Hand-over note after a visit to a university electron microscopy laboratory

They need a laboratory vacuum coater that heats carbon or metal electrically until it evaporates onto samples. Their shared machine is booked out, and several similar departments are asking. Plan for 100 a year. It is a middle-priced instrument: sound, but not a showpiece.

**Work**
- Flat samples up to 40 mm across, about 1 mm thick.
- Carbon and metal on the same day, without rebuilding the chamber. Samples are cleaned inside it just before coating.
- Metal coating starts and stops within 0.5 s.
- A small group watches source and sample during a run.
- 1e-6 mbar or better, and one batch an hour once warm.
- Six hours' work without refilling any coolant.

**Handling and room**
- Samples are loaded standing, 1.0 to 1.4 m above the floor.
- Nothing lifted for loading weighs over 8 kg.
- At most 1,000 wide, 700 deep and 1,600 mm high over all fittings, and 220 kg. It must roll out for cleaning.

**Services**
- One 230 V, 50 Hz, 16 A socket.
- Cooling water up to 20 °C, 100 l/h, on 8 mm hoses.
- Process gas on 5 mm hose; exhaust on 16 mm hose.
- Liquid nitrogen, carried in by hand. No compressed air.

**Their accessories**
- They own feedthroughs with 25.4 mm bolts for 26 mm holes, and want two spare positions.

**Safety**
- If the chamber breaks, no pieces may reach the people watching.
- The evaporation supply must go dead when the chamber or any cover is opened.

# The design

**A tall stack under a low sample**

The pressure decides the layout. 1e-6 mbar is far below what a rotary pump reaches alone, so I need a high-vacuum pump with a rotary pump behind it. A turbomolecular pump would need no warm-up, but it puts a fast rotor straight below a chamber that sheds flakes, and it is a dear part for a middle-priced machine. I choose an oil diffusion pump. The laboratory already has the water and nitrogen it wants.

Valve, cold trap and diffusion pump hang in one line, 804 mm from the baseplate's top to the heater cover. On a 750 mm bench that puts the plate above 1,550 mm, so a bench unit fails the loading height. I build a floor cabinet with the plate at 1,075 mm and the sample at about 1,180 mm. The rotary pump stands in front of the stack, behind the door.

The console and switchgear overhang to the right, above 714 mm. All the water runs lower, so a leak cannot drip onto the switchgear.

**Shutting off a hot pump without compressed air**

The diffusion pump must stay under vacuum while the chamber is opened. A disc below the plate would be pushed off its seat by the air let in. Above the plate, the same air holds it shut: on a seal 163 mm across, 0.101 MPa gives 2.1 kN. The disc is 176 mm across, over a 150 mm port.

With no air cylinder to lift it, a worm gearmotor turns a crank of 15 mm radius through half a turn. That gives 30 mm of lift, and a ring opening of π × 150 × 30 = 14,100 mm², 80% of the port. At 3 rev/min it takes 10 s. Squeezing the seal needs about 1.7 kN, and I estimate 5 N m at the motor against its 8. The disc lands at the crank's dead centre, set by a chosen shim.

Stopping the crank at 30° lifts the disc 15 × (1 − cos 30°) = 2 mm. This throttles the pump while bled-in gas carries a glow discharge from a 3 kV transformer, which cleans the sample.

Below the valve, a shield with a 112 mm bore overlaps a 127 mm nitrogen reservoir, so no oil flies straight up. About 1.2 l lies below the vent. At 161 kJ/l and an estimated heat leak of 6.5 W it lasts 8 hours.

The first rotary stage sweeps 928 mm² × 80 mm twice a turn, 12.9 m³/h at 1,450 rev/min. Ideally that takes the 22 l chamber to 0.15 mbar in under a minute. A bought pump would be easier, but its ports fall where its maker puts them. Making it lets me set the inlet straight in front of the stack's axis, with an upright oil trap on it. The price is a precise cartridge of cast-iron plates and alloy steel rotors.

**One sample, two sources, many eyes**

A steel bell with a window shows the work to one person at a time. I take a borosilicate jar, 317 mm across with a 6 mm wall. The air puts only 0.101 × 155 / 6 = 2.6 MPa of hoop compression in its straight wall, but the knuckle below the crown is partly in tension, which must be worked out before release, and glass can fail from a scratch. A separate 4 mm polycarbonate guard therefore stands round it. The jar weighs 5 kg and the guard about 2.4 kg. They lift off one at a time, so neither is a burden at shoulder height.

Clips screwed down outside a 40 mm sample lead to an 80 mm holder. It tilts from −35° to 215°, so it faces up for carbon or down for metal, and both sources stay fitted. A rotary solenoid swings the shutter 45° over the tungsten basket; the posts leave no room for more.

The source transformer has 207 primary turns, 9 turns for 10 V and 18 more for 30 V. Its 50 × 75 mm core runs at 230 / (4.44 × 50 × 207 × 0.00375) = 1.3 T. The 10 V tap can give 90 A, of which the basket takes about 40, and the 30 V tap feeds the carbon with up to 30 A.

**Making a hundred a year**

Press tools would not pay at this volume. Most of the cabinet is 1.52 mm DC01 steel, laser-cut, folded, welded and powder-coated, so its shapes are flat blanks with straight bends. Most vacuum parts are 304 stainless, turned or milled and then TIG-welded, with spigots that locate them. The vapour chimneys are spun aluminium. Only the pump's oil box is cast to shape, in sand, with 1.5° of draft.

I buy motors, gauges, bellows, solenoids, switchgear, castors and the gas strut.

Assembly runs from the inside out:
1. Weld and coat the cabinet, then bolt the baseplate on its four pillars.
2. Hang the valve housing with its drive, fit the shutter solenoid, choose the shim and fit the disc.
3. Add the diffusion pump, forelines and rotary pump.
4. Fit the transformers and switchgear, and lay the wiring in the open cabinet.
5. Hang the console and connect it through the opening of its last blanking panel, then screw that panel on from outside.
6. Fit the covers, then the chamber's posts and sources, the jar and the guard.

**Against the brief**

- **Size:** met, 888 × 629 × 1,438 mm over hinges, lock and nozzles.
- **Mass:** met. The specification carries 160 kg; adding up pieces and wire gives about 184 kg, still under 220.
- **Rolling out:** met, on four swivel castors, though without brakes. Two screw-down feet behind the door must unload the front castors.
- **Loading height and lifted weight:** met, about 1,180 mm and 5 kg. The guard's rim has to be lifted over the jar's top at 1,428 mm, and the jar's rim over a post that ends at 1,334 mm.
- **Sample size:** met; 40 mm fits between the clips' feet. Their two leaves, 7 mm wide, reach 12 mm in from the sample's edge and leave strips uncoated. Shorter leaves must grip only the rim, unless the laboratory can use samples with such strips; I have yet to ask.
- **Carbon and metal without rebuilding:** missed as it stands, because the carbon's return lead still lacks a screw at each end, on the cord's pin and on its collar. Both must be tapped for one. Otherwise both sources stay fitted, and the holder is turned by hand with the jar off. As set, the carbon cord stands about 90 mm in front of the sample's axis, so its coat arrives at a slant. Evenness is to be tested.
- **Cleaning in the chamber:** provided by the glow discharge, to be tested.
- **Shutter:** 0.2 s by its rated speed, to be tested. The return spring leaves 0.075 N m against an estimated 0.05 to break the seals loose.
- **Viewing:** met for both sources and for a sample that faces up, with a clean jar. Missed for metal: the sample then faces down, and people standing see only the back of its holder. A mirror near the basket must show them the sample's face; its place has to be tried. The jar and guard are clear all round, and the console hides only the right rear. Vapour clouds the glass and the mirror, so both have to be scrubbed.
- **Pressure and batch time:** to be tested.
- **Six hours on one filling:** to be tested. The estimate of 8 rests on handbook emissivities, and on cold boil-off cooling the reservoir's two tubes.
- **Socket:** met, 3,000 W or 13 A.
- **Water:** about 75 l/h with an 8 K rise, to be tested.
- **Hoses and compressed air:** met. The nozzles suit 8, 5 and 16 mm hose, and nothing needs compressed air.
- **Spare positions:** met, three plugged 26 mm holes.
- **Breakage:** to be tested. The guard stands by its own weight, and no switch proves that it is there. A switched solenoid lock must hold it down until air fills the jar; without the guard, roughing valve and evaporation supply must stay off. The model below still lacks every change that this section asks for; all of them hold up its release.
- **Dead supply:** met for the chamber, door, rear cover and console, whose switches lie in series. Missed for the guard, which lifts off by hand with the supply on, and for the worktop, shroud, services panel and the console's own panels, which need a tool but have no switch. Shroud and services panel must each get one, and the console's panels must be fastened from inside; the worktop's screws lie under the shroud. Pumps and heater run on with the door open. A perforated guard must keep hands off the hot boiler.
- **Price:** not costed. The home-made rotary pump is the item I would question first.

Three more trade-offs are mine. The basket hangs only about 3 mm above the baffle, which will run hot there. The basket must be raised towards the shutter, and the baffle's temperature calculated for the new gap. The strut carries little more than half of the shut console's weight, because a stronger one would make it hard to shut. It must be damped on closing too, to spare fingers. The largest sheet parts do not fit the tumbler, so their edges depend on hand brushing. Their blanks must be edge-rounded by machine before folding.

design.py (build123d, millimetres) builds the pieces and their assembly, and ends with product, the parts list, where each made piece names the folder of its shop programs. Its other words: bodies: what moves as one, the first standing still; joins: how the copies of a body hold; joints: a tree, each at 0 in the pose drawn; stops: copies that meet at the end of a range; loops: pins that close a linkage; followers: pushed along until they touch; springs: their two ends; order: each copy with the way it comes from, and how far; show: about six seconds of the product at work; along: threaded on before the wire is fixed; yearly: how many are made in a year; spec: the ratings, loads, sizes and flows of such a product; drives: what moves each axis; tools: tool points with their payload; harnesses: wires and cables with their ends, holds and runs, cut to length; fills: oil, gas, sand, potting or vacuum in a vessel, not drawn; tolerances: datums, sizes and fits that matter, by piece. Part 1 of 10:

FILE: design.py
"""Floor-standing thermal evaporation vacuum coater with a diffusion pumping stack."""

import itertools
import math
from collections import Counter
from types import SimpleNamespace

from build123d import *


X, Y, Z = Vector(1, 0, 0), Vector(0, 1, 0), Vector(0, 0, 1)
CUT = Mode.SUBTRACT

# Stock and standards
SHEET, HEAVY_SHEET, THIN_SHEET = 1.52, 3.04, 1.21
BEND_ZONE = 2 * SHEET
PITCH = {2: 0.4, 3: 0.5, 4: 0.7, 5: 0.8, 6: 1, 8: 1.25, 10: 1.5}
CLEAR = {2: 2.4, 3: 3.4, 4: 4.5, 5: 5.5, 6: 6.6, 8: 9, 10: 11}
CAP_HEAD = {2: (3.8, 1.5), 3: (5.5, 2.5), 4: (7, 3), 5: (8.5, 4), 6: (10, 5), 8: (13, 6)}  # across, key
BUTTON_HEAD = {3: (5.7, 1.65, 2), 4: (7.6, 2.2, 2.5), 5: (9.5, 2.75, 3), 6: (10.5, 3.3, 4)}  # across, high, key
CLINCH_HOLE, STANDOFF_HOLE, TERMINAL_THREAD = 5.4, 7.1, 8
KF16, KF25 = (30, 17.2, 19.05, 16), (40, 26.2, 25.4, 22)  # ISO 2861: outside, recess, tube, bore
KF_RIM, KF_TAPER, KF_RECESS, RING_WEB = 3, 15, 2.5, 3.9
LINE_WALL, LINE_SOCKET, GAUGE_SOCKET = (KF25[2] - KF25[3]) / 2, 25.5, 19.5
ISO_D, ISO_T, ISO_RECESS, ISO_RECESS_DEPTH, ISO_CIRCLE = 225, 16, 153, 4.5, 200  # ISO-F160
OUTER_RING = (ISO_CIRCLE - 10.4, 171)

# Cabinet
WIDTH, BASE_WIDTH, DEPTH = 880, 630, 595
PLINTH_Z, FLOOR_Z, OVERHANG_Z, WORKTOP_Z = 10, 78, 714, 945
RAIL, RAIL_WALL, RAIL_KEY_HOLE = 25.4, 2, 14
CASE_Z = WORKTOP_Z - SHEET - RAIL
LIP_Z, RAIL_Z = CASE_Z + 3, CASE_Z + RAIL / 2
UNDER_FLOOR = FLOOR_Z - HEAVY_SHEET
BACK_Y = DEPTH - SHEET
POST_WIDTH, POST_Y, POST_LIP = 40, 22, 20
BAY_X, BAY_LEDGE, TROUGH_LIP = 500, 34, 16  # the switchgear bay's inner wall
TROUGH_VENTS = [(x, z) for x in (570, 635) for z in range(770, 880, 15)]
WORKTOP_WIDTH = 514
AXIS_X, AXIS_Y, PLATE_Z = 318, 404, 1075  # the chamber's axis, and the baseplate's top
PILLAR_DX, PILLAR_DY, PILLAR_D = 174, 250, 19.05
RAIL_X0, RAIL_X1 = 4, 510
RAIL_YS = (100, AXIS_Y - PILLAR_DY / 2, AXIS_Y + PILLAR_DY / 2, 576)
FLOOR_RAIL_YS = (170, 350)
WORKTOP_SCREW_DX = 300
WORKTOP_SCREWS = [(AXIS_X + side * WORKTOP_SCREW_DX / 2, y) for y in RAIL_YS[1:] for side in (-1, 1)]
CASTORS = [(x, y) for y in (85, 535) for x in (55, BASE_WIDTH - 55)]
CASTOR_HOLES, CASTOR_PLATE, CASTOR_TRAIL, WHEEL_D = 46, 2.5, 18, 50
COVER_Z = 170  # the rear cover above, the services panel below
COVER_SCREWS = [(x, z) for x in (22, BASE_WIDTH - 22) for z in (200, 440, 680)] + [(22, 890)]
SERVICE_SCREWS = [(x, z) for x in (22, BASE_WIDTH - 22) for z in (98, 150)]
SERVICE_Z, WATER_XS, EXHAUST_X, INLET_X = 124, (200, 250), 400, 500
INLET_PINS, INLET_DEPTH = [(6.5, -4), (-6.5, -4), (0, 4)], 26  # live, neutral, earth
WATER_HOSE, EXHAUST_HOSE, GAS_TUBE, HOSE_WALL = 12, 20, 6.35, 2.15
FLEX_BEND = 10  # the radius of a rubber hose, in diameters
HOSE_END = 14  # inside the wall
GAS_Y, GAS_Z, SPARE_Z = 55, 672, 622
SWITCH_HOLE, BUFFER_HOLE = 9, 6
STRIKE_X, BUFFER_ZS, DOOR_SWITCH_Z = BASE_WIDTH - 22, (150, 590), 500
COVER_SWITCH = Vector(BASE_WIDTH - 54, BACK_Y - POST_Y + SHEET, 530)
MAT_X, MAT_Y, MAT_WIDTH, MAT_DEPTH, MAT_RIB = 106, 8, 400, 186, 5
STUD_FLANGE_D, STUD_FLANGE, TAG_T, TAG_REACH, LOCK_WASHER = 12, 1, 0.8, 20, 0.7  # weld studs, their ring tags and washers
TRAY_Y, TRAY_Z, TRAY_WIDTH, TRAY_WALL = 155, 718, 76, 22
TRAY_DROPS, TRAY_TIES = (45, 110, AXIS_X), (395, 250, 170)
LANES, LANE_PITCH, TIE_SLOT = 4, 10, (9, 3)  # in the tray and each low grommet, with a slot for ties at both sides of a lane
CLIP_BASE, CLIP_T, CLIP_HEIGHT = 19, 1.5, 4.5
TAB_T, TAB_LENGTH, SWITCH_DEPTH, SWITCH_TABS = 0.8, 7, 24, [(0, -2.5), (0, 2.5)]  # push-on tabs DIN 46244

# Door
DOOR_TOP, DOOR_DEPTH, DOOR_SWING = 709, 18, 110
PIVOT, PIVOT_BLOCK, PIVOT_PIN, BUSH_BORE, BUSH_LENGTH = 9, 14, 32, 6.1, 14  # the pivot stands this far in from the door's left and front faces
DOOR_STAY_HEAD, DOOR_STAY_GUIDE, STAY_NECK = Vector(150, 11), Vector(210, 36), 5
DOOR_STAY_SHUT = (DOOR_STAY_GUIDE - DOOR_STAY_HEAD).length
DOOR_STAY_OPEN = (DOOR_STAY_GUIDE - Vector(PIVOT, PIVOT) - (DOOR_STAY_HEAD - Vector(PIVOT, PIVOT)).rotate(Axis.Z, -DOOR_SWING)).length
LOCK_X, LOCK_Z, LOCK_GRIP = 561, 397, POST_Y + POST_LIP

# Shroud
SHROUD_X0, SHROUD_X1, SHROUD_Y, SHROUD_BACK, SHROUD_Z = 118, 513, 195, 593, 1058
SHROUD_LINE = [(SHROUD_BACK, WORKTOP_Z), (SHROUD_BACK, SHROUD_Z), (SHROUD_Y + 30, SHROUD_Z), (SHROUD_Y, SHROUD_Z - 21), (SHROUD_Y, WORKTOP_Z)]
PLATE_OPENING = 342
SHROUD_SCREW_DX, SHROUD_SCREW_YS = 344, (510, 558)
BLEED_X, BLEED_Z, BLANK_X, BLANK_Z = 272, 1003, 362, 997
FILLER_X, FILLER_TOP = 102, 1024

# Console
CONSOLE_X, KNEE_Y, KNEE_Z, CONSOLE_Z = 516, 400, 1117, 1258
CONSOLE_LINE = [(DEPTH, LIP_Z), (DEPTH, CONSOLE_Z), (KNEE_Y, CONSOLE_Z), (KNEE_Y, KNEE_Z), (0, WORKTOP_Z), (0, LIP_Z)]
SLOPE_ANGLE = math.degrees(math.atan2(KNEE_Z - WORKTOP_Z, KNEE_Y))
SLOPE_LENGTH = math.hypot(KNEE_Z - WORKTOP_Z, KNEE_Y)
NARROW, WIDE, ROW, UPRIGHT_ROW, FIRST_ROW = 111, 222, 142, 130, 9  # the panels' grid
PANEL_X = (CONSOLE_X + WIDTH - NARROW - WIDE) / 2
PANEL_RECESS, PANEL_GAP, PANEL_SCREW_EDGE, FRAME_BAR = 2, 0.3, 6, 11
DIAL_AT, METER_AT, FUSE_AT, TRIP_AT, SUPPLY_SELECTOR_AT = (58, 76), (163, 97), (58, 29), (78, 29), (163, 29)
SOURCE_SELECTOR_AT, MAIN_SWITCH_AT, SHUTTER_SWITCH_AT = (NARROW / 2, UPRIGHT_ROW / 2), (38, 94), (38, 37)
LAMPS_AT, RESET_AT = [(78, 94), (78, 37)], (63, 37)
METER_SIZE, VARIAC_CIRCLE, SELECTOR_SCREWS, PANEL_EARTH_AT = (92, 42), 42, 48, (110, 40)
TICK_DEPTH = 0.3
METER_DEPTH, METER_FLANGE, METER_PIVOT, METER_SCALE, METER_SWING = 40, 2, (0, -50), 60, 70
CONTROLLER_AT, BEZEL_SIZE, BEZEL_T, BEZEL_GROOVE_Y = (WIDE / 2, 66), (192, 96), 8.5, -31
DISPLAY_AT, DISPLAY_SIZE = (-11, 19), (99, 21)
KEY_Y, KEY_PITCH, KEY_COUNT = -12, 20.5, 8
STATUS_LAMPS = [(x, y) for x in (51, 72) for y in (14, 27)]
BOARD_SIZE, BOARD_FIXING, BOARD_T, BOARD_CORNER, BOARD_GAP = (184, 88), (174, 78), 1.6, 2, 7
PANEL_PLUG_AT, LINK_PLUG_AT, KEYPAD_PLUG_AT = (-78, -6), (78, -12), (0, -22)
KNOB_SCREW_Z, KNOB_THREAD, KNOB_BASE, KNOB_DOT = 9, 11, 6, 4
BAR_KNOB, LEVER_KNOB = (27, 11, 11, 21, 21), (37, 15, 19, 44, 25)  # base, width, nose, tail, height
HINGE_X, HINGE_Z, HINGE_YS, HINGE_HOLES, HINGE_REACH, HINGE_T = WIDTH + 3, CASE_Z + 1.5, (70, 525), 24, 10, 6
CONSOLE_SWING, CHEEK_FOOT, TRIM_YS = 90, 17, (380, 565)
CAM_SWITCH_DEPTH, CAM_SWITCH_POLES, SOURCE_SWITCH_DEPTH, SOURCE_STUD_R, SOURCE_STUD = 52, 16, 110, 22, 16
HANDLE_X, HANDLE_Z, HANDLE_SIZE = 590, 1115, (94, 36)  # in the rear wall
CONSOLE_VENTS = [(HANDLE_X, z + 12 * row) for z in (1010, 1170) for row in range(5)]
LEDGE_X, LEDGE_BUFFER_YS, LEDGE_SWITCH_Y = 526, (50, 560), 180
HINGE_BAR, HINGE_BAR_EDGE, BEAM_T = (9.53, 15.88), 5.3, 4.76
BEAM_Y = BACK_Y - 1 - BEAM_T
STAY_HEAD, STAY_GUIDE, STAY_STAND = (680, 975), (735, 900), 5  # (x, z) of its two pins
STAY_SHUT = math.dist(STAY_HEAD, STAY_GUIDE)
STAY_OPEN = math.dist((HINGE_X + STAY_HEAD[1] - HINGE_Z, HINGE_Z + HINGE_X - STAY_HEAD[0]), STAY_GUIDE)
STAY_ANGLE = math.degrees(math.atan2(STAY_GUIDE[1] - STAY_HEAD[1], STAY_GUIDE[0] - STAY_HEAD[0]))
# The shut console weighs 31 N m about its hinges. A gas strut of 200 N, 260 when pushed in, takes 18 of them on an arm of 71,
#   carries it from 20 degrees on, and damps it onto the stay.
STRUT_HEAD, STRUT_FOOT, STRUT_STAND, STRUT_EYE, STRUT_TUBE = (823, 975), (600, 900), 13.5, 8, 195
STRUT_SHUT = math.dist(STRUT_HEAD, STRUT_FOOT)
STRUT_OPEN = math.dist((HINGE_X + STRUT_HEAD[1] - HINGE_Z, HINGE_Z + HINGE_X - STRUT_HEAD[0]), STRUT_FOOT)
LATCH_AT, LATCH_GAP, LATCH_TURNS = (551, 900), 1, 11  # the screw that keeps the console shut

# Chamber: heights from the baseplate's top, angles from +x
PLATE_D, PLATE_T, PORT_D, GUARD_STEP = 336, 16, 150, 3
JAR_LAND, JAR_LAND_BORE = 2, 288  # the raised rim on which the jar seals
RING_R, PLATE_HOLE, PLATE_BOLT, SMALL_HOLE = 123, 26, 25.4, 12.5  # baseplate hole 26
GLAND_D, GLAND_TOP, GLAND_END, GLAND_BORE, GLAND_WASHER = 33, 6, -34, 11, 4.76
GLAND_THREAD, SMALL_THREAD, SMALL_END, SMALL_TOP = (16, 1.5), (12, 1), -28, 15
SEAL_GAP, WIDE_SEAL_GAP, WIDE_GROOVE = 1.55, 3.1, 5.3  # for O-ring cords of 2 and 4
STUD, EARTH_TAIL, VENT_D, BRAZE_LIP = 8, 14, 2, 4
STEM_FLAT, KEYWAY, KEYWAY_DEPTH, KEYED_BUSH = 3, 4.8, 2, 6  # a bush keys each stem to its gland
CARBON_ANGLE, CARBON_RETURN_ANGLE, SPARE_ANGLE, FILAMENT_ANGLE, EARTH_ANGLE = -132, -157, 163, 132, 105
CURRENT_ANGLES = (CARBON_ANGLE, CARBON_RETURN_ANGLE, SPARE_ANGLE, FILAMENT_ANGLE)
PLUG_ANGLES, GLOW_ANGLES, SENSOR_ANGLE, BOSS_ANGLE, SHUTTER_ANGLE = (-68, 55, 80), (-49, -33), -17, -111, 183
INSULATOR_TOP, STEM_TOP, STEM_END, POST_FOOT, POST_TOP, ELECTRODE_D, ELECTRODE_HOLE = 42, 50, -60, 76, 217, 7.94, 8
DISC_SPRING = 1  # fitted height; its 1 kN keeps 16 MPa on the insulator, whose O-rings take 125 N
STEM_NUT_Z = GLAND_END - KEYED_BUSH - DISC_SPRING - 6.8
STEM_LUG_Z = STEM_NUT_Z - 2
COLLAR_HEIGHT = 15
COLLARS = [(CARBON_ANGLE, 176), (CARBON_RETURN_ANGLE, 192), (SPARE_ANGLE, 190), (FILAMENT_ANGLE, 181), (EARTH_ANGLE, 180)]
GLOW_TOP, SENSOR_TOP, CERAMIC_END, PIN_END, PIN_D = 141, 29, -44, -54, 3
SHIELD_D, SHIELD_WALL, SHIELD_LENGTH = 17.46, 1, GLOW_TOP - 12
TRIPOD_R, TRIPOD_ANGLES, TRIPOD_D, TRIPOD_HOLE, TRIPOD_TOP, TALL_TOP, TRIPOD_SHOULDER = 113, (-90, 150, 30), 11.11, 11.2, 143, 259, 50
CLAMP_D, CLAMP_Z, CLAMP_XS, CLAMP_SLIT, CLAMP_FLATS, CLAMP_HEXAGON = 20, 59, (-33, 14), 1.3, 17, 5
BAFFLE_D, BAFFLE_Z = 182, 53
CLAMP_THROAT = BAFFLE_D / 2 - TRIPOD_R + 0.2
HOLDER_D, HOLDER_Z, TILT_D, YOKE_Y, YOKE_T, YOKE_ARM = 80, 107, 26, -58, 12, (-19, -9)
WAVE_GAP, TILT_PIN_R, TILT_TRACK = 0.6, 9.5, 4
TILT_RANGE = (-35, 215)  # face up under the carbon cord, or face down over shutter and filament, 35 either way of each
FINGER_T, FINGER_R, FINGER_TIP, HOLDER_FACE, THERMISTOR_Z = 0.3, 34, 12, 0.5, -12
SHUTTER_D, SHUTTER_Z, SHUTTER_STEP, SHUTTER_HEADING, SHUTTER_RANGE = 64, 71, 8, 25, (-27, 18)
SHUTTER_BORE, SHUTTER_GLAND_TOP = 8.1, 28
SHUTTER_SEAL = 5.5  # the bore of the shaft's O-rings, and the root of their grooves
SEAL_LEAD_IN = (0.7, 15)  # a side, and degrees: it opens the bore to 9.5 for O-rings of 8.5 outside, ISO 3601-2
SOLENOID_D, SOLENOID_LENGTH, SOLENOID_Z, SOLENOID_HOLES = 57, 34, -66, 28
COIL_TABS = [(0, -5), (0, 5)]  # on a solenoid or the vacuum switch
FILAMENT_Z, FILAMENT_SPAN, FILAMENT_TAIL, FILAMENT_GRIP, LEG_WIDTH, LEG_SCREW_X = 62, 16, 12, 8, 9, 16
FILAMENT_WIRE, FILAMENT_TURNS, FILAMENT_MOUTH, FILAMENT_FOOT = 1, 4.25, Vector(4.5, 2), Vector(2, -4)  # (r, z) of the basket's ends
LEG_SEAT = -FILAMENT_WIRE / 2 - HEAVY_SHEET
ARM_Z, ARM_HEADING, ARM_T, ARM_WIDTH, ARM_LENGTH, ARM_JAW = 200, 8, 9.5, 12.7, 108, 5.1
SPOOL_X, BEAD_X, BEAD_Z, BEAD_PIN, THUMB_X = 56, 77, 2, 9, 13
CORD_PINS, CORD_Z = [(83, -2, ARM_T / 2), (BEAD_X, -ARM_WIDTH / 2 - BEAD_PIN, 7.5)], -13
JAR_D, JAR_WALL, JAR_HEIGHT, JAR_KNUCKLE, JAR_BLEND, GASKET_T, GASKET_GRIP = 317, 6, 348, 85, 68, 3, 0.7
GUARD_D, GUARD_WALL, GUARD_TOP, GUARD_LID, SEAM_ANGLE = 340, 4, 358, 5, -50
RIVET_ANGLE, RIVET_ZS, RIVET_HOLE, STRAP_T = SEAM_ANGLE - 3, range(57, 318, 52), 3.2, 1.5
WALL_ARC, STRAP_ARC = (SEAM_ANGLE + 0.1, 359.8), (SEAM_ANGLE - 6, 12)

# High-vacuum valve and cold trap: heights from the baseplate's top
DISC_D, DISC_T, DISC_BOSS, DISC_SEAL = 176, 10, 8, 158
DOVETAIL_R, DOVETAIL_MOUTH, DOVETAIL_ANGLE, DOVETAIL_ENTRY = DISC_SEAL / 2 + 2.4, 3.6, 60, 7.5  # the O-ring lies on the inner flank
DOVETAIL_FLOOR = DOVETAIL_MOUTH + 2 * WIDE_SEAL_GAP / math.tan(math.radians(DOVETAIL_ANGLE))
HOUSING_D, HOUSING_WALL, HOUSING_END = 177.8, 2, -405
HOUSING_FLANGE_D, HOUSING_FLANGE_T, HOUSING_CIRCLE = 203, 12, 191
HOUSING_TOP, HOUSING_SPIGOT = -PLATE_T - HOUSING_FLANGE_T, HOUSING_D - 2 * HOUSING_WALL - 0.4
STEM_D, GUIDE_D, GUIDE_TOP, GUIDE_END, BRIDGE_T, GUIDE_BUSH, GUIDE_NECK = 12.7, 22.2, -17.5, -150, 9.53, 15, 20
CRANK_Z, THROW, CRANK_JOURNAL, CRANK_SEAL_D, CRANK_D, CRANK_BUSH = -207, 15, 18, 16, 12, 22
ROLLER_D, ROLLER_WIDTH, ROLLER_CHEEK, STEM_SHIM, STEM_FLATS, STEM_STUD = 24, 15, 19, 1.5, 10, 11
YOKE_TOP = CRANK_Z - THROW + 32
CRANK_FACE, CRANK_WEB, CRANK_END = ROLLER_WIDTH / 2, 11, 132  # along the crank's axis, from the chamber's
DRIVE_PORT_D, DRIVE_BORE, DRIVE_ROOT, DRIVE_FACE, DRIVE_FLANGE, DRIVE_CIRCLE, STANDOFF_CIRCLE = 82.5, 56, 75, 104, 10, 69, 78
DRIVE_END = DRIVE_FACE + DRIVE_FLANGE
MOTOR_PLATE, SHAFT_SEALS = DRIVE_END + 36, (78, 92)
MOTOR_HOLES = [Vector(x, y) for x in (-13, 30) for y in (-12, 12)]
CAM_D, CAM_THROW, LIMIT_R, LIMIT_HOLES, LIMIT_TRAVEL = 29, 1.5, 26, 9.5, 1
LIMIT_TAGS = [(x, 5.5, -3.2) for x in (4, 8)]
LIMIT_LEAD, SHUT_LAG, SHUT_SLACK = 11, 9, 0.3  # a switch trips 11 degrees before the lobe's crest; the shut one stands 9 late, 0.3 short of the crest
CRACK_ANGLE = 30  # a third switch halts the crank here, at 2 of lift
CRACK_Z, CRACK_X, CRACK_Y, BOLT_TIP, BOLT_STROKE = DRIVE_END + 16, 47, 7, 26.5, 7
PEG_ANGLE = -CRACK_ANGLE - 8  # should that switch fail, the peg comes to lie flat against the bolt 8 degrees later
PENNING_ANGLE, VENT_ANGLE, VENT_Z = 215, 160, -269
POT_D, POT_WALL, POT_TOP, POT_HEIGHT, FILL_Z, FILL_D, FILL_WALL = 127, 1.5, -259, 116, -274, 12.7, 0.7
FILLER_RUN = (POT_D / 2 - 5, AXIS_X - FILLER_X, FILLER_TOP - 22 - PLATE_Z - FILL_Z, 38)  # start, corner, rise, radius
VENT_RUN = (FILLER_RUN[0], -FILLER_RUN[1] / math.cos(math.radians(VENT_ANGLE)), FILLER_RUN[2] + FILL_Z - VENT_Z, FILLER_RUN[3])
POT_PORTS, LAGGING_WALL, COWL_OUTLET = [(180, FILL_Z), (VENT_ANGLE, VENT_Z)], 9, (8, 6)
TRAP_SHIELD_Z, TRAP_SHIELD_BORE = -161, 112
HOUSING_PORTS = [(DRIVE_PORT_D + 0.2, -90, CRANK_Z), (LINE_SOCKET, PENNING_ANGLE, CRANK_Z), *((FILL_D + 0.1, *port) for port in POT_PORTS)]

# Diffusion pump: heights from its inlet face
# Heat: 850 W cross the 8 mm base with a fall of 37 K, so a heater at 250 C boils the fluid at 213 C. The boiler's wall and cover lose
#   about 150 W; the rest raises 1.5 g/s of vapour, and warms 75 l/h of water by 8 K.
PUMP_FACE = PLATE_Z + HOUSING_END - RING_WEB
BODY_D, BODY_WALL, BOILER_Z, BOILER_T = 139.7, 2, -368, 8
HEATER_D, HEATER_T, COVER_T, COVER_R, LEAD_HOLE, LEAD_Z = 120, 18, 0.91, BODY_D / 2 + 4, 12, 14
OUTLET_Z, OUTLET_ANGLE, OUTLET_R, OUTLET_RISE = -315, 225, RING_R * math.sqrt(2), 90
BACKING_RUN = (BODY_D / 2 - BODY_WALL - 0.3, OUTLET_R, OUTLET_RISE, 50.8)
# The lowest jet meets the wall between -226 and -287; the coil reaches -290, and goes on round the backing arm to condense the ejector's 23 W.
COIL_D, COIL_WALL, COIL_PITCH, COIL_TURNS, COIL_TAIL, COIL_BEND = 7.94, 1, 23, 9.7, 45, 30
CONDENSER_D, CONDENSER_LENGTH, CONDENSER_PITCH, CONDENSER_TURNS, ARM_BAFFLE_DEPTHS = 50, 50, 10, 4.25, (22, 4)
COIL_R, CONDENSER_R = (BODY_D + COIL_D) / 2, (CONDENSER_D + COIL_D) / 2
THERMOSTAT_Z, READY_Z, PAD_T = -260, -343, 12
JET_T = THIN_SHEET
JET_RIMS, JET_RADII, JET_SKIRT = (-205, -135, -70), (45, 29, 15), 18
JET_TOP = JET_RIMS[2] + 12

# Forelines
STUB, SOCKET, BLOCK, VALVE_REACH, POPPET_LIFT = 27, 3, 38.1, 50, 6
STUB_REACH = BLOCK / 2 - SOCKET + STUB
LINE_X, LINE_Y = AXIS_X + RING_R, AXIS_Y - RING_R
NECK_END = -50
MANIFOLD_Z, MANIFOLD_Y0, MANIFOLD_Y1 = 840, 250, 424
MANIFOLD_BORE, MANIFOLD_DEPTH, BRANCH_BORE = 18, AXIS_Y + 6 - MANIFOLD_Y0, 21
ADMIT_Y, VACUUM_SWITCH_Y = 335, 390
MANIFOLD_FIXINGS = [(305, -13), (362, 13)]  # y, and height from its axis
COUPLING_LENGTH, BELLOWS, ELBOW_REACH, ELBOW_RADIUS = 56, 80, 50.8, 38.1
OUTLET_FACE = PUMP_FACE + OUTLET_Z + OUTLET_RISE + STUB
VALVE_Z = OUTLET_FACE + COUPLING_LENGTH + 2 * RING_WEB + VALVE_REACH
TEE_REACH = RING_R - VALVE_REACH - RING_WEB
TEE_TOP, HANGER_SCREWS = 45, [(-10, 33), (10, 33)]
VALVE_BLOCK, VALVE_BORE, VALVE_SEAT, BONNET_SCREWS, BONNET_T = 44.45, 36, -13, 34, 8
POPPET_T, POPPET_STUD, OPERATOR_THREAD, ARMATURE_D = 6, 7, (18, 1), 22
OPERATOR_SOCKETS = [(0, 44, z) for z in (36, 60)]  # M12 coded S for its supply, coded A for control and position
POPPET_SEAL, POPPET_CORD, POPPET_GROOVE, POPPET_GAP = 23, 1.5, 2, 1.17
POPPET_LAND = POPPET_SEAL + 0.5  # the O-ring is stretched over it, and so stays on
# The spring's 154 N keep the poppet on its metal stop against 95 N from the O-ring and 50 N of air under the seat. With air over it
#   204 N lift it, and 238 N hold it open; the operator's pulse of 400 W for 0.1 s gives 260 N, 1.3 T on its armature, at the full gap.
POPPET_SPRING, POPPET_WIRE, POPPET_COILS, POPPET_SPRING_LENGTH, POPPET_SPRING_FREE = 25, 2.8, 3.5, 26, 37
BONNET_TOP, POPPET_TOP = VALVE_BLOCK / 2 + BONNET_T, VALVE_SEAT + 13
TRAP_D, TRAP_WALL, TRAP_FLOOR, TRAP_TOP, TRAP_COLLAR = 88.9, 1.6, 32, 156, 11  # heights from its outlet's face
TRAP_LID_D, TRAP_LID_T, TRAP_CIRCLE, TRAP_MOUTH = 101, 8, 92, 82
BASKET_D, BASKET_WALL, BASKET_FOOT, BASKET_TOP, BASKET_WINDOW = 63.5, 1.2, TRAP_FLOOR - 2, TRAP_TOP - 9.2, 16
GRID_Z, GAUZE_T, MIST_HEIGHT, MIST_DRAIN = BASKET_FOOT + 8, 1.7, 172, Vector(-56, 20, 34)

# Two-stage rotary vane pump: z along its shaft from the inlet, y up from the shaft
# Each half turn sweeps 928 mm2 of the first stator: 12.9 m3/h at 1450 rpm.
PUMP_Y, PUMP_FOOT_GRID, PUMP_FOOT_SHIFT, ISOLATOR = 132, (300, 176), -10, 15
PUMP_HEIGHT, SHAFT_HEIGHT, BASE_HEIGHT, EXHAUST_OFFSET = 225, 98, 22, 181
PUMP_PORT_Z = FLOOR_Z + ISOLATOR + PUMP_HEIGHT
TRAP_PORT_Y = LINE_Y - ELBOW_REACH - STUB - RING_WEB - PUMP_Y
TRAP_PORT_Z = VALVE_Z - STUB_REACH - STUB - BELLOWS - ELBOW_REACH - 2 * RING_WEB - PUMP_PORT_Z
CASE_WIDTH, CASE_FOOT, CASE_TOP, MOTOR_FACE, CASE_FACE = 150, BASE_HEIGHT - SHAFT_HEIGHT, 98, -36, 42
MOTOR_FLANGE_D, MOTOR_FLANGE, MOTOR_SPIGOT, MOTOR_CIRCLE = 160, 10, 110, 130  # IEC 60072 frame 71, flange FF130
MOTOR_LENGTH, MOTOR_NECK, MOTOR_BOX = 238, 50, 114
MOTOR_INLET, MOTOR_GLAND, GLAND_LENGTH = (0, 96, -180), (46, 96, -80), 20  # on its terminal box
LIFT_TOP, LIFT_BAR = 150, 16
DOWEL, DOWEL_SLIP, DOWEL_POSITION = 8, 8.02, 0.02  # the dowels are pressed into front and middle plate, and slip into their neighbours
PUMP_SHAFT, HUB_D, HUB_LENGTH, SPIDER_T, HUB_ROOM, HUB_ROOM_END, HUB_WINDOW = 14, 40, 22, 12, 50, 30, 22
HUB_SCREW_Z = (SPIDER_T + HUB_LENGTH) / 2
LIP_SEAL, LIP_SEAL_T = 30, 7
STATOR_BORE, ECCENTRIC, JOURNAL, RUNNING_GAP = 64, 6, 24, 0.03
CROWN_GAP, JOURNAL_GAP = 0.06, 0.02  # this leaves 0.04 for the places of the bores
VANE_SIDE_GAP = 0.06  # at each flank; the gas presses a vane onto one of them, and oil seals the other
VANE_END_GAPS = (0.08, 0.04)  # at each end; 55 K take 0.03 and 0.01 of them
STATOR_WIDTH, STATOR_FOOT, STATOR_TOP = 88, -48, 62
ROTOR_D = STATOR_BORE - 2 * ECCENTRIC - 2 * CROWN_GAP
CARTRIDGE = (12, 80, 20, 25, 14)  # front plate, first stator, middle plate, second stator, end plate
CARTRIDGE_ZS, STAGES = list(itertools.accumulate(CARTRIDGE, initial=CASE_FACE)), CARTRIDGE[1::2]
VANE_SLOT, VANE_HEIGHT, SPRING_SEAT, VANE_SPRING, VANE_WIRE = 8, 28, 4, 5.2, 0.5
SLOT_OVERRUN = 0.3  # into each journal, so that the vanes' ends meet only the ground plates
VANE_SPRING_ZS, VANE_SPRING_LENGTH = ((20, 60), (12.5,)), STATOR_BORE - 2 * VANE_HEIGHT + 2 * SPRING_SEAT
DOG_WIDTH, DOG_DEPTH, DOG_ROOT, DOG_FACE = 8, 6, 0.76, 13  # the rotors meet so far inside the middle plate
SUCTION, SUCTION_D, SUCTION_DEPTHS = Vector(-16, 46), 18, (20, 8)
TRANSFER, TRANSFER_D, TRANSFER_DEPTH = Vector(14, 46), 12, 14
BALLAST, BALLAST_MOUTH, BALLAST_Z, BALLAST_TAIL, OIL_WAY = Vector(34, 30), (24, 0), 10, 9.5, 4
FLAP_ZS, FLAP_PORT, FLAP_SCREW_XS, FLAP_T, FLAP_WIDTH = (50, 15), 8, (-26, -14), 0.3, 14
OIL_BOX_END, OIL_BOX_WALL, OIL_BOX_FLANGE, OIL_BOX_GASKET, OIL_BOX_DRAFT, RIDGE_STOCK = 212, 5, 10, 1, 1.5, 6
OIL_ROOM = (-55, 55, -59, 88)  # x0, x1, y0, y1 at its mouth
PORT_THREAD, PORT_TAIL, SUCK_BACK_FLOOR, SUCK_BACK_LIFT = (36, 1.5), 9, 44, 6
PUMP_VENT_AT, PUMP_VENT_D, SIDE_PANEL_Y = Vector(CASE_WIDTH / 2, 50, -8), 7, -18
OIL_FILLER_Z, OIL_LEVEL, OIL_DRAIN, GLASS_THREAD, PLUG_THREAD = 120, 64, -44, (26, 1.5), (12, 1)

# Transformers and switchgear
SOURCE_TRANSFORMER, GLOW_TRANSFORMER = (520, 435), (115, 435)
TONGUE, CORE_STACK, CORE_STAND, FORMER_WALL = 50, 75, 32, 2  # EI 150 laminations
CORE_BOLTS, GLOW_BOLTS = (125, 100), (110, 70)
BUILDS = (FORMER_WALL, 10, 11.5, 17, 22)  # from the tongue: primary, barrier, 10 V winding, 20 V winding
MAINS_VOLTS, PRIMARY_TURNS, SECONDARY_TURNS, BOOST_TURNS = 230, 207, 9, 18
TOP_BOARD_Z, TOP_BOARD_T, STUD_PITCH, STUD_Y, BLOCK_Y = CORE_STACK + HEAVY_SHEET + CORE_STAND, 6, 36, 50, -45
BAR_WIDTH, BAR_REACH = 20, 72
CABLE_HOLE, GROMMETS = 50, {"tray": (TRAY_Y, 753), "rear": (455, 753), "source": (520, 815), "middle": (380, 753), "front": (230, 753)}  # (y, z)
LOW_GROMMETS = ("tray", "front", "middle", "rear")
SHELF_XS, SHELF_YS, SHELF_Z, SHELF_TIE_X = (514, 537), (125, 485), 742, 527  # each cable is tied to it as it enters the bay
TIE_BAR_D, TIE_BAR_LENGTH = 7.94, WIDTH - BAY_X - 2 * SHEET
GEAR_CENTRE, GEAR_SIZE = (699, 305), (320, 526)
GEAR_Z = OVERHANG_Z + 10 + HEAVY_SHEET
GEAR_SCREWS = [Vector(x, y) for y in (88, 500) for x in (598, 842)]
ROW_X, ROW_LENGTH, ROW_HOLES, SPINE_X, SPINE_LENGTH, SPINE_HOLES = 714, 282, 220, 556, 520, 400
DIN_YS, DIN_HEIGHT = (138, 297), 7.5  # top-hat rail EN 60715
DUCT_YS, DUCT_WIDTH, DUCT_HEIGHT, DUCT_PITCH = (62, 215, 380, 548), 30, 45, 12.5
GAUGE_GAP = (764, 826.5)  # the ducts' fingers are broken out here, where the gauge modules' screened cables bend
TERMINAL, LOAD_TERMINAL, END_STOP = (6, 46, 40, 14), (8, 84, 50, 20), (8, 44, 34, 14)  # width, length, height, nose
FUSE_TERMINAL = (8, 62, 56, 30)
BREAKER, CONTACTOR, ENTRY_Z, LEVEL_PITCH = (17.5, 82, 68, 45), (44, 72, 78, 40), 16, 10
SUPPLY, BATTERY, PIRANI_MODULE, PENNING_MODULE = (40, 90, 95, 60), (72, 100, 92, 76), (35, 90, 85, 60), (45, 90, 85, 60)
TERMINAL_PITCH, LOAD_PITCH, BREAKER_PITCH, UPPER_LEVEL = 6.2, 8.2, 18, 1.5
PLUGGABLE_PITCH, PENNING_LEAD_X = 3.81, -3  # on the gauge modules
CLAMP_DEPTH, CLAMP_SIZE, BRIDGE_PIN = 4, 3.2, 3  # a terminal's brass clamp body
RELAY_BOARD_AT, RELAY_BOARD_SIZE, RELAY_BOARD_FIXING, RELAY_TERMINAL_Y = (ROW_X, 464), (200, 120), (188, 108), 53
RELAY_FRONT = ("supply", "backing valve", "roughing valve", "valve motor", "", "shutter", "air valve", "gas valve", "rotary pump", "pump heater", "source supply", "cracking lock", "spare")
RELAY_REAR = ("valve shut", "valve open", "vacuum switch", "door switch", "console switch", "holder sensor", "", "Pirani", "", "Penning", "", "controller")
RELAY_SIDE = ("backing open", "roughing open", "pump ready")
LOOM, SOURCE_LOOM = (9.6, 9.6, 6.9, 5.8, 5.8), (8.9,) * 4  # what the grooves of a cable clamp and of a source cable clamp take
CLEAT_HEIGHT, CLEAT_WIDTH, CLEAT_PITCH, CLEAT_WEB, CLEAT_PINCH = 13, 18, 74, 4, 0.2
CLEAT_HOLE, CLEAT_RECESS = 7, (13, 2)  # for the stud and its flange
LOOM_Y, LOOM_ZS, SOURCE_LOOM_Y, SOURCE_LOOM_ZS = 430, (790, 1008), 520, (835, 1075)  # the clamps under and over the console's hinges
RISER_Y, SOURCE_RISER_Y, RISER_ZS = 410, 524, (585, 440)  # more of them hold the cables that run down the right side


# ---------------------------------------------------------------- places and features


def polar(r, angle, z=0):
    return Vector(r * math.cos(math.radians(angle)), r * math.sin(math.radians(angle)), z)


def circle(r, count, start=0, z=0):
    """Evenly spaced points about the z axis."""
    return [polar(r, start + 360 * k / count, z) for k in range(count)]


def corners(dx, dy, z=0, about=(0, 0)):
    """The four points of a rectangular hole pattern."""
    return [Vector(about[0] + i * dx / 2, about[1] + j * dy / 2, z) for j in (-1, 1) for i in (-1, 1)]


def aim(at, way=Z):
    """A place whose z axis points along way; its x axis stays level."""
    way = Vector(way).normalized()
    return Location(Plane(origin=Vector(at), x_dir=X if abs(way.Z) > 0.999 else Z.cross(way), z_dir=way))


def facing(at, way, along):
    """A place whose z axis points along way, and its x axis along the other direction."""
    return Location(Plane(at, along, way))


def out(place, way=Z):
    """A direction of place, in the product's frame."""
    return (place * Pos(way)).position - place.position


def spread(spots, way=Z, on=Location()):
    return [on * aim(spot, way) for spot in spots]


def rod(d, length, at=(0, 0, 0), way=Z, mode=Mode.ADD):
    with Locations(aim(at, way)):
        Cylinder(d / 2, length, align=(Align.CENTER, Align.CENTER, Align.MIN), mode=mode)


def holes(d, depth, spots, way=Z):
    with Locations(*spread(spots, way)):
        Cylinder(d / 2, depth, align=(Align.CENTER, Align.CENTER, Align.MIN), mode=CUT)

def tapped(d, depth, spots, way=Z):
    """Blind threads; the core drill runs two pitches further."""
    holes(d, depth, spots, way)
    holes(round(d - PITCH[d] + 0.01, 1), depth + 2 * PITCH[d], spots, way)


def outline(plane, points, length, radii=(), mode=Mode.ADD):
    """Extrudes a polygon whose corners are rounded by radii."""
    extrude(profile(plane, points, radii), length, dir=plane.z_dir, mode=mode)


def profile(plane, points, radii=()):
    with BuildSketch(plane) as sketch:
        Polygon(*points, align=None)
        for point, r in zip(points, radii):
            if r:
                fillet(sketch.vertices().sort_by_distance((*point, 0))[0], r)
    return sketch.sketch


def block(x0, x1, y0, y1, z0, z1, r=0, mode=Mode.ADD, plane=Plane.XY):
    outline(plane.offset(z0), [(x0, y0), (x1, y0), (x1, y1), (x0, y1)], z1 - z0, [r] * 4, mode)


def slab(length, width, z0, z1, r=0, about=(0, 0), mode=Mode.ADD):
    block(about[0] - length / 2, about[0] + length / 2, about[1] - width / 2, about[1] + width / 2, z0, z1, r, mode)


def slots(length, width, spots, depth, plane=Plane.XY, mode=CUT):
    with BuildSketch(plane) as sketch:
        with Locations(*spots):
            SlotOverall(length, width)
    extrude(sketch.sketch, depth, mode=mode)


def channel(width, start, end, z0, z1):
    """Cuts a round-ended slot between two points of the xy plane."""
    with BuildSketch(Plane.XY.offset(z0)) as sketch:
        SlotCenterPoint((Vector(start) + Vector(end)) / 2, end, width)
    extrude(sketch.sketch, z1 - z0, mode=CUT)


def sealed_port(d, depth, at, way):
    """A passage or fine thread, with a recess at its mouth for an O-ring of d x 2."""
    rod(d, depth, at, way, CUT)
    rod(d + 5, SEAL_GAP, at, way, CUT)


def terminal_holes(screws):
    """The M4 threads of a bought unit's screw terminals."""
    for screw in map(Plane, screws):
        rod(4, TERMINAL_THREAD, screw.origin, -screw.z_dir, CUT)


def tabs(width, spots, place):
    """Push-on tabs that stand on the xy plane of place, with their width along its x."""
    with Locations(*(place * Pos(*spot, -1) for spot in spots)):
        Box(width, TAB_T, TAB_LENGTH + 1, align=(Align.CENTER, Align.CENTER, Align.MIN))


def hexagon(flats, z0, z1, mode=Mode.ADD):
    with BuildSketch(Plane.XY.offset(z0)) as sketch:
        RegularPolygon(flats / 2, 6, major_radius=False)
    extrude(sketch.sketch, z1 - z0, mode=mode)


def rays(inner, outer, angles, about=(0, 0), z=0):
    """The lines of a scale."""
    return [[Vector(about) + polar(r, angle, z) for r in (inner, outer)] for angle in angles]


def engrave(lines, width, depth=TICK_DEPTH):
    with BuildSketch(Plane.XY.offset(lines[0][0].Z)) as sketch:
        for start, end in lines:
            with Locations(((start.X + end.X) / 2, (start.Y + end.Y) / 2)):
                SlotCenterToCenter((end - start).length, width, math.degrees(math.atan2(end.Y - start.Y, end.X - start.X)))
    extrude(sketch.sketch, -depth, mode=CUT)


def turned(points, radii=(), mode=Mode.ADD):
    """Revolves a closed (r, z) profile about z."""
    revolve(profile(Plane.XZ, points, radii), Axis.Z, mode=mode)


def stepped(z0, *steps, bore=0, mode=Mode.ADD):
    """A shaft that rises from z0 in steps of (diameter, z at its top)."""
    points = [(bore / 2, z0)]
    for d, top in steps:
        points += [(d / 2, points[-1][1]), (d / 2, top)]
    turned([*points, (bore / 2, points[-1][1])], mode=mode)


def lead_in(d, z, side, size=0.5):
    """Chamfers a shaft that ends at z; side is 1 at its top, -1 at its foot."""
    turned([(d / 2 - size, z), (d / 2, z - side * size), (d / 2, z)], mode=CUT)


def mouth(d, z, side, size=0.5, angle=30):
    """Opens a bore at z with a cone that stands at angle to its axis."""
    foot = z - side * size / math.tan(math.radians(angle))
    turned([(0, z), (d / 2 + size, z), (d / 2, foot), (0, foot)], mode=CUT)


def threaded(d, shoulder, tip, pitch=None):
    """The relief and the chamfer of an outside thread."""
    pitch, side = pitch or PITCH[d], math.copysign(1, tip - shoulder)
    stepped(shoulder, (d, shoulder + side * max(2 * pitch, 1.6)), bore=d - 1.4 * pitch, mode=CUT)
    lead_in(d, tip, side, 0.6 * pitch)


def vent(z, r, foot=None):
    """Lets a blind thread be pumped out: a cross hole at z, and one along the stud from its foot"""
    rod(VENT_D, r + 1, (-r, 0, z), X, CUT)
    if foot is not None:
        rod(VENT_D, z - foot + 1, (0, 0, foot), mode=CUT)


def inset(line, t):
    """The open polyline that runs t to the left of line."""
    ways = [(Vector(b) - Vector(a)).normalized() for a, b in zip(line, line[1:])]
    lefts = [Z.cross(way) for way in (ways[0], *ways, ways[-1])]
    moved = [Vector(p) + (a + b) * (t / (1 + a.dot(b))) for p, a, b in zip(line, lefts, lefts[1:])]
    return [(p.X, p.Y) for p in moved]


def sheet_section(line, t, bend=1):
    """Points and radii of sheet that lies to the left of line, bent to an inside radius of bend thicknesses."""
    turns = [(Vector(b) - Vector(a)).cross(Vector(c) - Vector(b)).Z > 0 for a, b, c in zip(line, line[1:], line[2:])]
    near = [0, *((bend + 1 if left else bend) * t for left in turns), 0]
    far = [0, *((bend if left else bend + 1) * t for left in turns), 0]
    return [*line, *inset(line, t)[::-1]], [*near, *far[::-1]]


def folded(along, line, start, end, t=SHEET, bend=1):
    """Folded sheet from start to end along an axis; line is (y, z) along X, (x, z) along Y, (x, y) along Z."""
    plane = {"X": Plane.YZ.offset(start), "Y": Plane.XZ.offset(-end), "Z": Plane.XY.offset(start)}[along]
    points, radii = sheet_section(line, t, bend)
    outline(plane, points, end - start, radii)


def pan(length, width, depth):
    """Sheet on z = 0 with four flanges folded up, and relieved corners that close to 0.2."""
    folded("Y", [(0, depth), (0, 0), (length, 0), (length, depth)], BEND_ZONE, width - BEND_ZONE)
    folded("X", [(0, depth), (0, 0), (width, 0), (width, depth)], BEND_ZONE, length - BEND_ZONE)
    for x in (0, length - SHEET):
        block(x, x + SHEET, 0, width, BEND_ZONE + 0.5, depth)
    for y in (0, width - SHEET):
        block(SHEET + 0.2, length - SHEET - 0.2, y, y + SHEET, BEND_ZONE + 0.5, depth)
    for spot in corners(length, width, about=(length / 2, width / 2)):
        slab(2 * BEND_ZONE + 1, 2 * BEND_ZONE + 1, 0, BEND_ZONE + 0.5, about=(spot.X, spot.Y), mode=CUT)


def elbow(d, bore, start, corner, rise, radius):
    """Tube along x from start, bent up at x = corner to z = rise."""
    with BuildLine(mode=Mode.PRIVATE) as path:
        FilletPolyline((start, 0, 0), (corner, 0, 0), (corner, 0, rise), radius=radius)
    with BuildSketch(Plane.YZ.offset(start)) as section:
        Circle(d / 2)
        Circle(bore / 2, mode=CUT)
    sweep(section.sketch, path.wire())


def kf_flange(size, length, at=(0, 0, 0), way=Z):
    """A small flange whose face looks along way, on length of tube."""
    add(make_kf_stub(size, length).moved(aim(at, way)))


# ---------------------------------------------------------------- standard parts


def make_sleeve(d, bore, length):
    """Washers, spacers, pins, bearing rings and straight tubes."""
    with BuildPart() as piece:
        stepped(0, (d, length), bore=bore)
    return piece.part


def make_cap_screw(d, length):
    head, key = CAP_HEAD[d]
    with BuildPart() as piece:
        stepped(-length, (d, 0), (head, d))
        chamfer(piece.edges().sort_by(Axis.Z)[-1], d / 10)
        hexagon(key, 0.45 * d, d, CUT)
    return piece.part


def make_button_screw(d, length):
    head, high, key = BUTTON_HEAD[d]
    with BuildPart() as piece:
        turned([(0, -length), (d / 2, -length), (d / 2, 0), (head / 2, 0), (head / 2, 0.15 * high), (0.4 * head, 0.62 * high), (0.24 * head, high), (0, high)])
        hexagon(key, 0.4 * high, high, CUT)
    return piece.part


def make_terminal_screw():
    with BuildPart() as piece:
        turned([(0, 3.1), (4, 3.1), (4, 0), (2, 0), (2, -6), (0, -6)], [0, 1.7])
        for length, width in ((4.4, 0.9), (0.9, 4.4)):
            slab(length, width, 1.2, 3.1, mode=CUT)
    return piece.part


def make_hex_bolt(d, length, flats, high):
    with BuildPart() as piece:
        rod(d, length, way=-Z)
        hexagon(flats, 0, high)
    return piece.part


def make_set_screw(d, length):
    with BuildPart() as piece:
        rod(d, length, way=-Z)
        chamfer(piece.edges().sort_by(Axis.Z)[0], 0.12 * d)
        hexagon(d / 2, -min(0.5 * d, 0.4 * length), 0, CUT)
    return piece.part


def make_nut(d, flats, high):
    with BuildPart() as piece:
        hexagon(flats, 0, high)
        rod(d, high, mode=CUT)
    return piece.part


def make_clinch_nut():
    with BuildPart() as piece:
        stepped(-0.9, (CLINCH_HOLE, 0), (7.9, 2), bore=4)
    return piece.part


def make_weld_stud(length=12):
    with BuildPart() as piece:
        stepped(0, (STUD_FLANGE_D, STUD_FLANGE), (6, length))
    return piece.part


def make_ring_tag():
    with BuildPart() as piece:
        rod(12, TAG_T)
        block(4, 11, -2, 2, 0, TAG_T)
        rod(4.6, TAG_REACH - 10, (10, 0, 2), X)
        rod(6.4, TAG_T, mode=CUT)
    return piece.part


def make_toothed_washer():
    with BuildPart() as piece:
        stepped(0, (11, LOCK_WASHER), bore=6.4)
        holes(1.8, LOCK_WASHER, circle(5.3, 8))
    return piece.part


def make_disc_spring():
    """DIN 2093 A16, pressed to three quarters of its travel."""
    with BuildPart() as piece:
        turned([(4.1, 0), (8, DISC_SPRING - 0.9), (8, DISC_SPRING), (4.1, 0.9)])
    return piece.part


def make_o_ring(bore, cord):
    with BuildPart() as piece:
        Torus((bore + cord) / 2, cord / 2)
    return piece.part


def make_snap_in(head, high, hole, wall, depth):
    """Plugs, buffers, lamps and holders that click into a panel whose face is z = 0."""
    r = hole / 2 - 0.05
    with BuildPart() as piece:
        turned([(0, high), (head / 2, high), (head / 2, 0), (r, 0), (r, -wall), (r + 0.5, -wall), (r - 0.2, -wall - 2), (r - 0.2, -depth), (0, -depth)], [0, min(0.6 * high, head / 6)])
    return piece.part


SWITCH_BACK = aim(-Z * SWITCH_DEPTH, -Z)


def make_interlock_switch(reach):
    with BuildPart() as piece:
        add(make_snap_in(12, 1.5, SWITCH_HOLE, SHEET, SWITCH_DEPTH))
        rod(5, reach)
        tabs(4.8, SWITCH_TABS, SWITCH_BACK)
    return piece.part


def make_kf_stub(size, length):
    outside, recess, tube, bore = size
    back = KF_RIM + (outside - tube) / 2 * math.tan(math.radians(KF_TAPER))
    with BuildPart(mode=Mode.PRIVATE) as piece:
        turned([(recess / 2, 0), (outside / 2, 0), (outside / 2, -KF_RIM), (tube / 2, -back), (tube / 2, -length), (bore / 2, -length), (bore / 2, -KF_RECESS), (recess / 2, -KF_RECESS)])
    return piece.part


def make_kf_ring(size):
    lip, half = size[1] - 0.2, RING_WEB / 2
    with BuildPart() as piece:
        stepped(-half - 2, (lip, -half), (size[0] - 12, half), (lip, half + 2), bore=size[3] - 1)
    return piece.part


def make_kf_clamp_half(size, wing_nut):
    """The half of a hinged clamp that lies toward +y."""
    rim, inner, root = size[0] / 2, size[2] / 2 + 1.5, size[0] / 2 + 2.2
    wide, narrow = (RING_WEB / 2 + KF_RIM + (rim - r) * math.tan(math.radians(KF_TAPER)) for r in (inner, root))
    with BuildPart() as piece:
        stepped(-8, (2 * root + 8, 8), bore=2 * inner)
        for side in (-1, 1):
            slab(10, 14, -6, 6, 3, (side * (root + 5.5), 0))
        if wing_nut:
            rod(7, 8, (root + 6.5, 6, 0), Y)
            block(root + 5, root + 8, 12, 22, -8, 8)
        turned([(inner, -wide), (root, -narrow), (root, narrow), (inner, wide)], mode=CUT)
        split(bisect_by=Plane.ZX)
    return piece.part


def make_bulkhead_nozzle(thread, flats, hose, length):
    """Hose tails each side of a wall whose outer face is z = 0."""
    with BuildPart() as piece:
        stepped(-28, (hose, -12), (thread, 0), (0.75 * flats, 9), (hose, length))
        hexagon(flats, 0, 6)
        rod(0.65 * hose, length + 28, (0, 0, -28), mode=CUT)
    return piece.part


def make_cable_clip():
    """Cables run over it along x; their tie passes under its bridge."""
    with BuildPart() as piece:
        slab(CLIP_BASE, CLIP_BASE, 0, CLIP_T, 2)
        slab(8, 9, CLIP_T, CLIP_HEIGHT, 1)
        slab(5.4, 9, CLIP_T, CLIP_HEIGHT - 1.2, mode=CUT)
    return piece.part


def make_hose_clip(d):
    """A stepless ear clip, pinched shut on a hose of that outside diameter."""
    with BuildPart() as piece:
        stepped(0, (d + 0.8, 7))
        block(-1.5, 1.5, 0, d / 2 + 2, 0, 7)
        block(-3.5, 3.5, d / 2 + 1, d / 2 + 3.6, 0, 7, 1)
        block(-2.9, 2.9, d / 2 + 1.6, d / 2 + 3, 0, 7, 0.4, CUT)
        rod(d - 0.4, 7, mode=CUT)
    return piece.part


# ---------------------------------------------------------------- cabinet

SIDE_LINE = [(POST_WIDTH, BACK_Y), (0, BACK_Y), (0, POST_Y), (POST_WIDTH, POST_Y), (POST_WIDTH, POST_Y + POST_LIP)]
REAR_NUTS = [(x, BACK_Y - SHEET, z) for x, z in COVER_SCREWS + SERVICE_SCREWS]
CASTOR_SCREWS = [spot for castor in CASTORS for spot in corners(CASTOR_HOLES, CASTOR_HOLES, UNDER_FLOOR - CASTOR_PLATE, castor)]
PUMP_FEET = corners(*PUMP_FOOT_GRID, FLOOR_Z, (AXIS_X + PUMP_FOOT_SHIFT, PUMP_Y))
SHROUD_SCREWS = [Vector(AXIS_X + side * SHROUD_SCREW_DX / 2, y, SHROUD_Z) for side in (-1, 1) for y in SHROUD_SCREW_YS]
HINGE_SCREW_YS = [y + side * HINGE_HOLES / 2 for y in HINGE_YS for side in (-1, 1)]
EARTH_STUDS = [  # each tag points along x
    facing((70, SHEET, 600), Y, Z),  # door
    facing((656, BACK_Y, 1090), -Y, Z),  # console
    facing((440, BACK_Y, 600), -Y, -Z),  # rear cover
    facing((440, BACK_Y, SERVICE_Z - 20), -Y, Z),  # services panel
    facing((BAY_X + SHEET, 92.5, 800), X, -Z),  # trough
    facing((485, 240, WORKTOP_Z), Z, Y),  # worktop
    facing((470, SHROUD_Y + SHEET, 1015), Y, -X),  # shroud
]
PIVOT_BLOCKS = [Pos(PIVOT, PIVOT, z) for z in (FLOOR_Z - 1.6 - PIVOT_BLOCK, OVERHANG_Z + SHEET)]
DOOR_STAY_PINS = [Location(Plane(spot + Z * z, DOOR_STAY_GUIDE - DOOR_STAY_HEAD, Z)) for spot, z in ((DOOR_STAY_HEAD, FLOOR_Z + SHEET), (DOOR_STAY_GUIDE, FLOOR_Z))]
INLET = aim((INLET_X, DEPTH, SERVICE_Z), Y)
LOCK = aim((LOCK_X, 0, LOCK_Z), -Y)
BLEED = aim((BLEED_X, SHROUD_Y, BLEED_Z), -Y)
GAS_RISERS = [Vector(x, SHROUD_Y + 28) for x in (180, LINE_X)]  # under the shroud
BLEED_TICKS = rays(14, 16, range(0, 360, 30), z=14) + rays(2.5, 8.5, [-90], z=14)


def make_left_side():
    with BuildPart() as piece:
        folded("Z", SIDE_LINE, PLINTH_Z, CASE_Z - BEND_ZONE - 1)
        folded("Y", [(25, CASE_Z), (0, CASE_Z), (0, CASE_Z - 20)], POST_Y + 5, BACK_Y - 5)
        holes(CLINCH_HOLE, SHEET, [spot for spot in REAR_NUTS if spot[0] < POST_WIDTH], Y)
    return piece.part


def make_right_side():
    with BuildPart() as piece:
        folded("Z", [(BASE_WIDTH - x, y) for x, y in SIDE_LINE[::-1]], PLINTH_Z, OVERHANG_Z)
        holes(CLINCH_HOLE, SHEET, [spot for spot in REAR_NUTS if spot[0] > POST_WIDTH], Y)
        holes(8.5, SHEET, [(BASE_WIDTH, GAS_Y, z) for z in (GAS_Z, SPARE_Z)], -X)
        holes(BUFFER_HOLE, SHEET, [(STRIKE_X, POST_Y, z) for z in BUFFER_ZS], Y)
        holes(SWITCH_HOLE, SHEET, [(STRIKE_X, POST_Y, DOOR_SWITCH_Z)], Y)
    return piece.part


def make_floor():
    """Its front flange is the plinth between the posts."""
    with BuildPart() as piece:
        folded("X", [(BACK_Y, PLINTH_Z), (BACK_Y, FLOOR_Z), (POST_Y, FLOOR_Z), (POST_Y, PLINTH_Z)], POST_WIDTH + 1.5, BASE_WIDTH - POST_WIDTH - 1.5, HEAVY_SHEET)
        block(SHEET, BASE_WIDTH - SHEET, POST_Y + POST_LIP, BACK_Y - 10, UNDER_FLOOR, FLOOR_Z)
        fixings = CASTOR_SCREWS + PUMP_FEET + corners(*CORE_BOLTS, about=SOURCE_TRANSFORMER) + corners(*GLOW_BOLTS, about=GLOW_TRANSFORMER)
        holes(6, HEAVY_SHEET, [(spot.X, spot.Y, UNDER_FLOOR) for spot in fixings])  # M6
        holes(5, HEAVY_SHEET, [DOOR_STAY_GUIDE + Z * UNDER_FLOOR])  # M5
    return piece.part


def square_tube(x0, x1):
    block(-RAIL / 2, RAIL / 2, 0, RAIL, x0, x1, 3, plane=Plane.YZ)
    block(RAIL_WALL - RAIL / 2, RAIL / 2 - RAIL_WALL, RAIL_WALL, RAIL - RAIL_WALL, x0, x1, 1, CUT, Plane.YZ)


def make_floor_rail():
    with BuildPart() as piece:
        square_tube(SHEET, BASE_WIDTH - SHEET)
    return piece.part
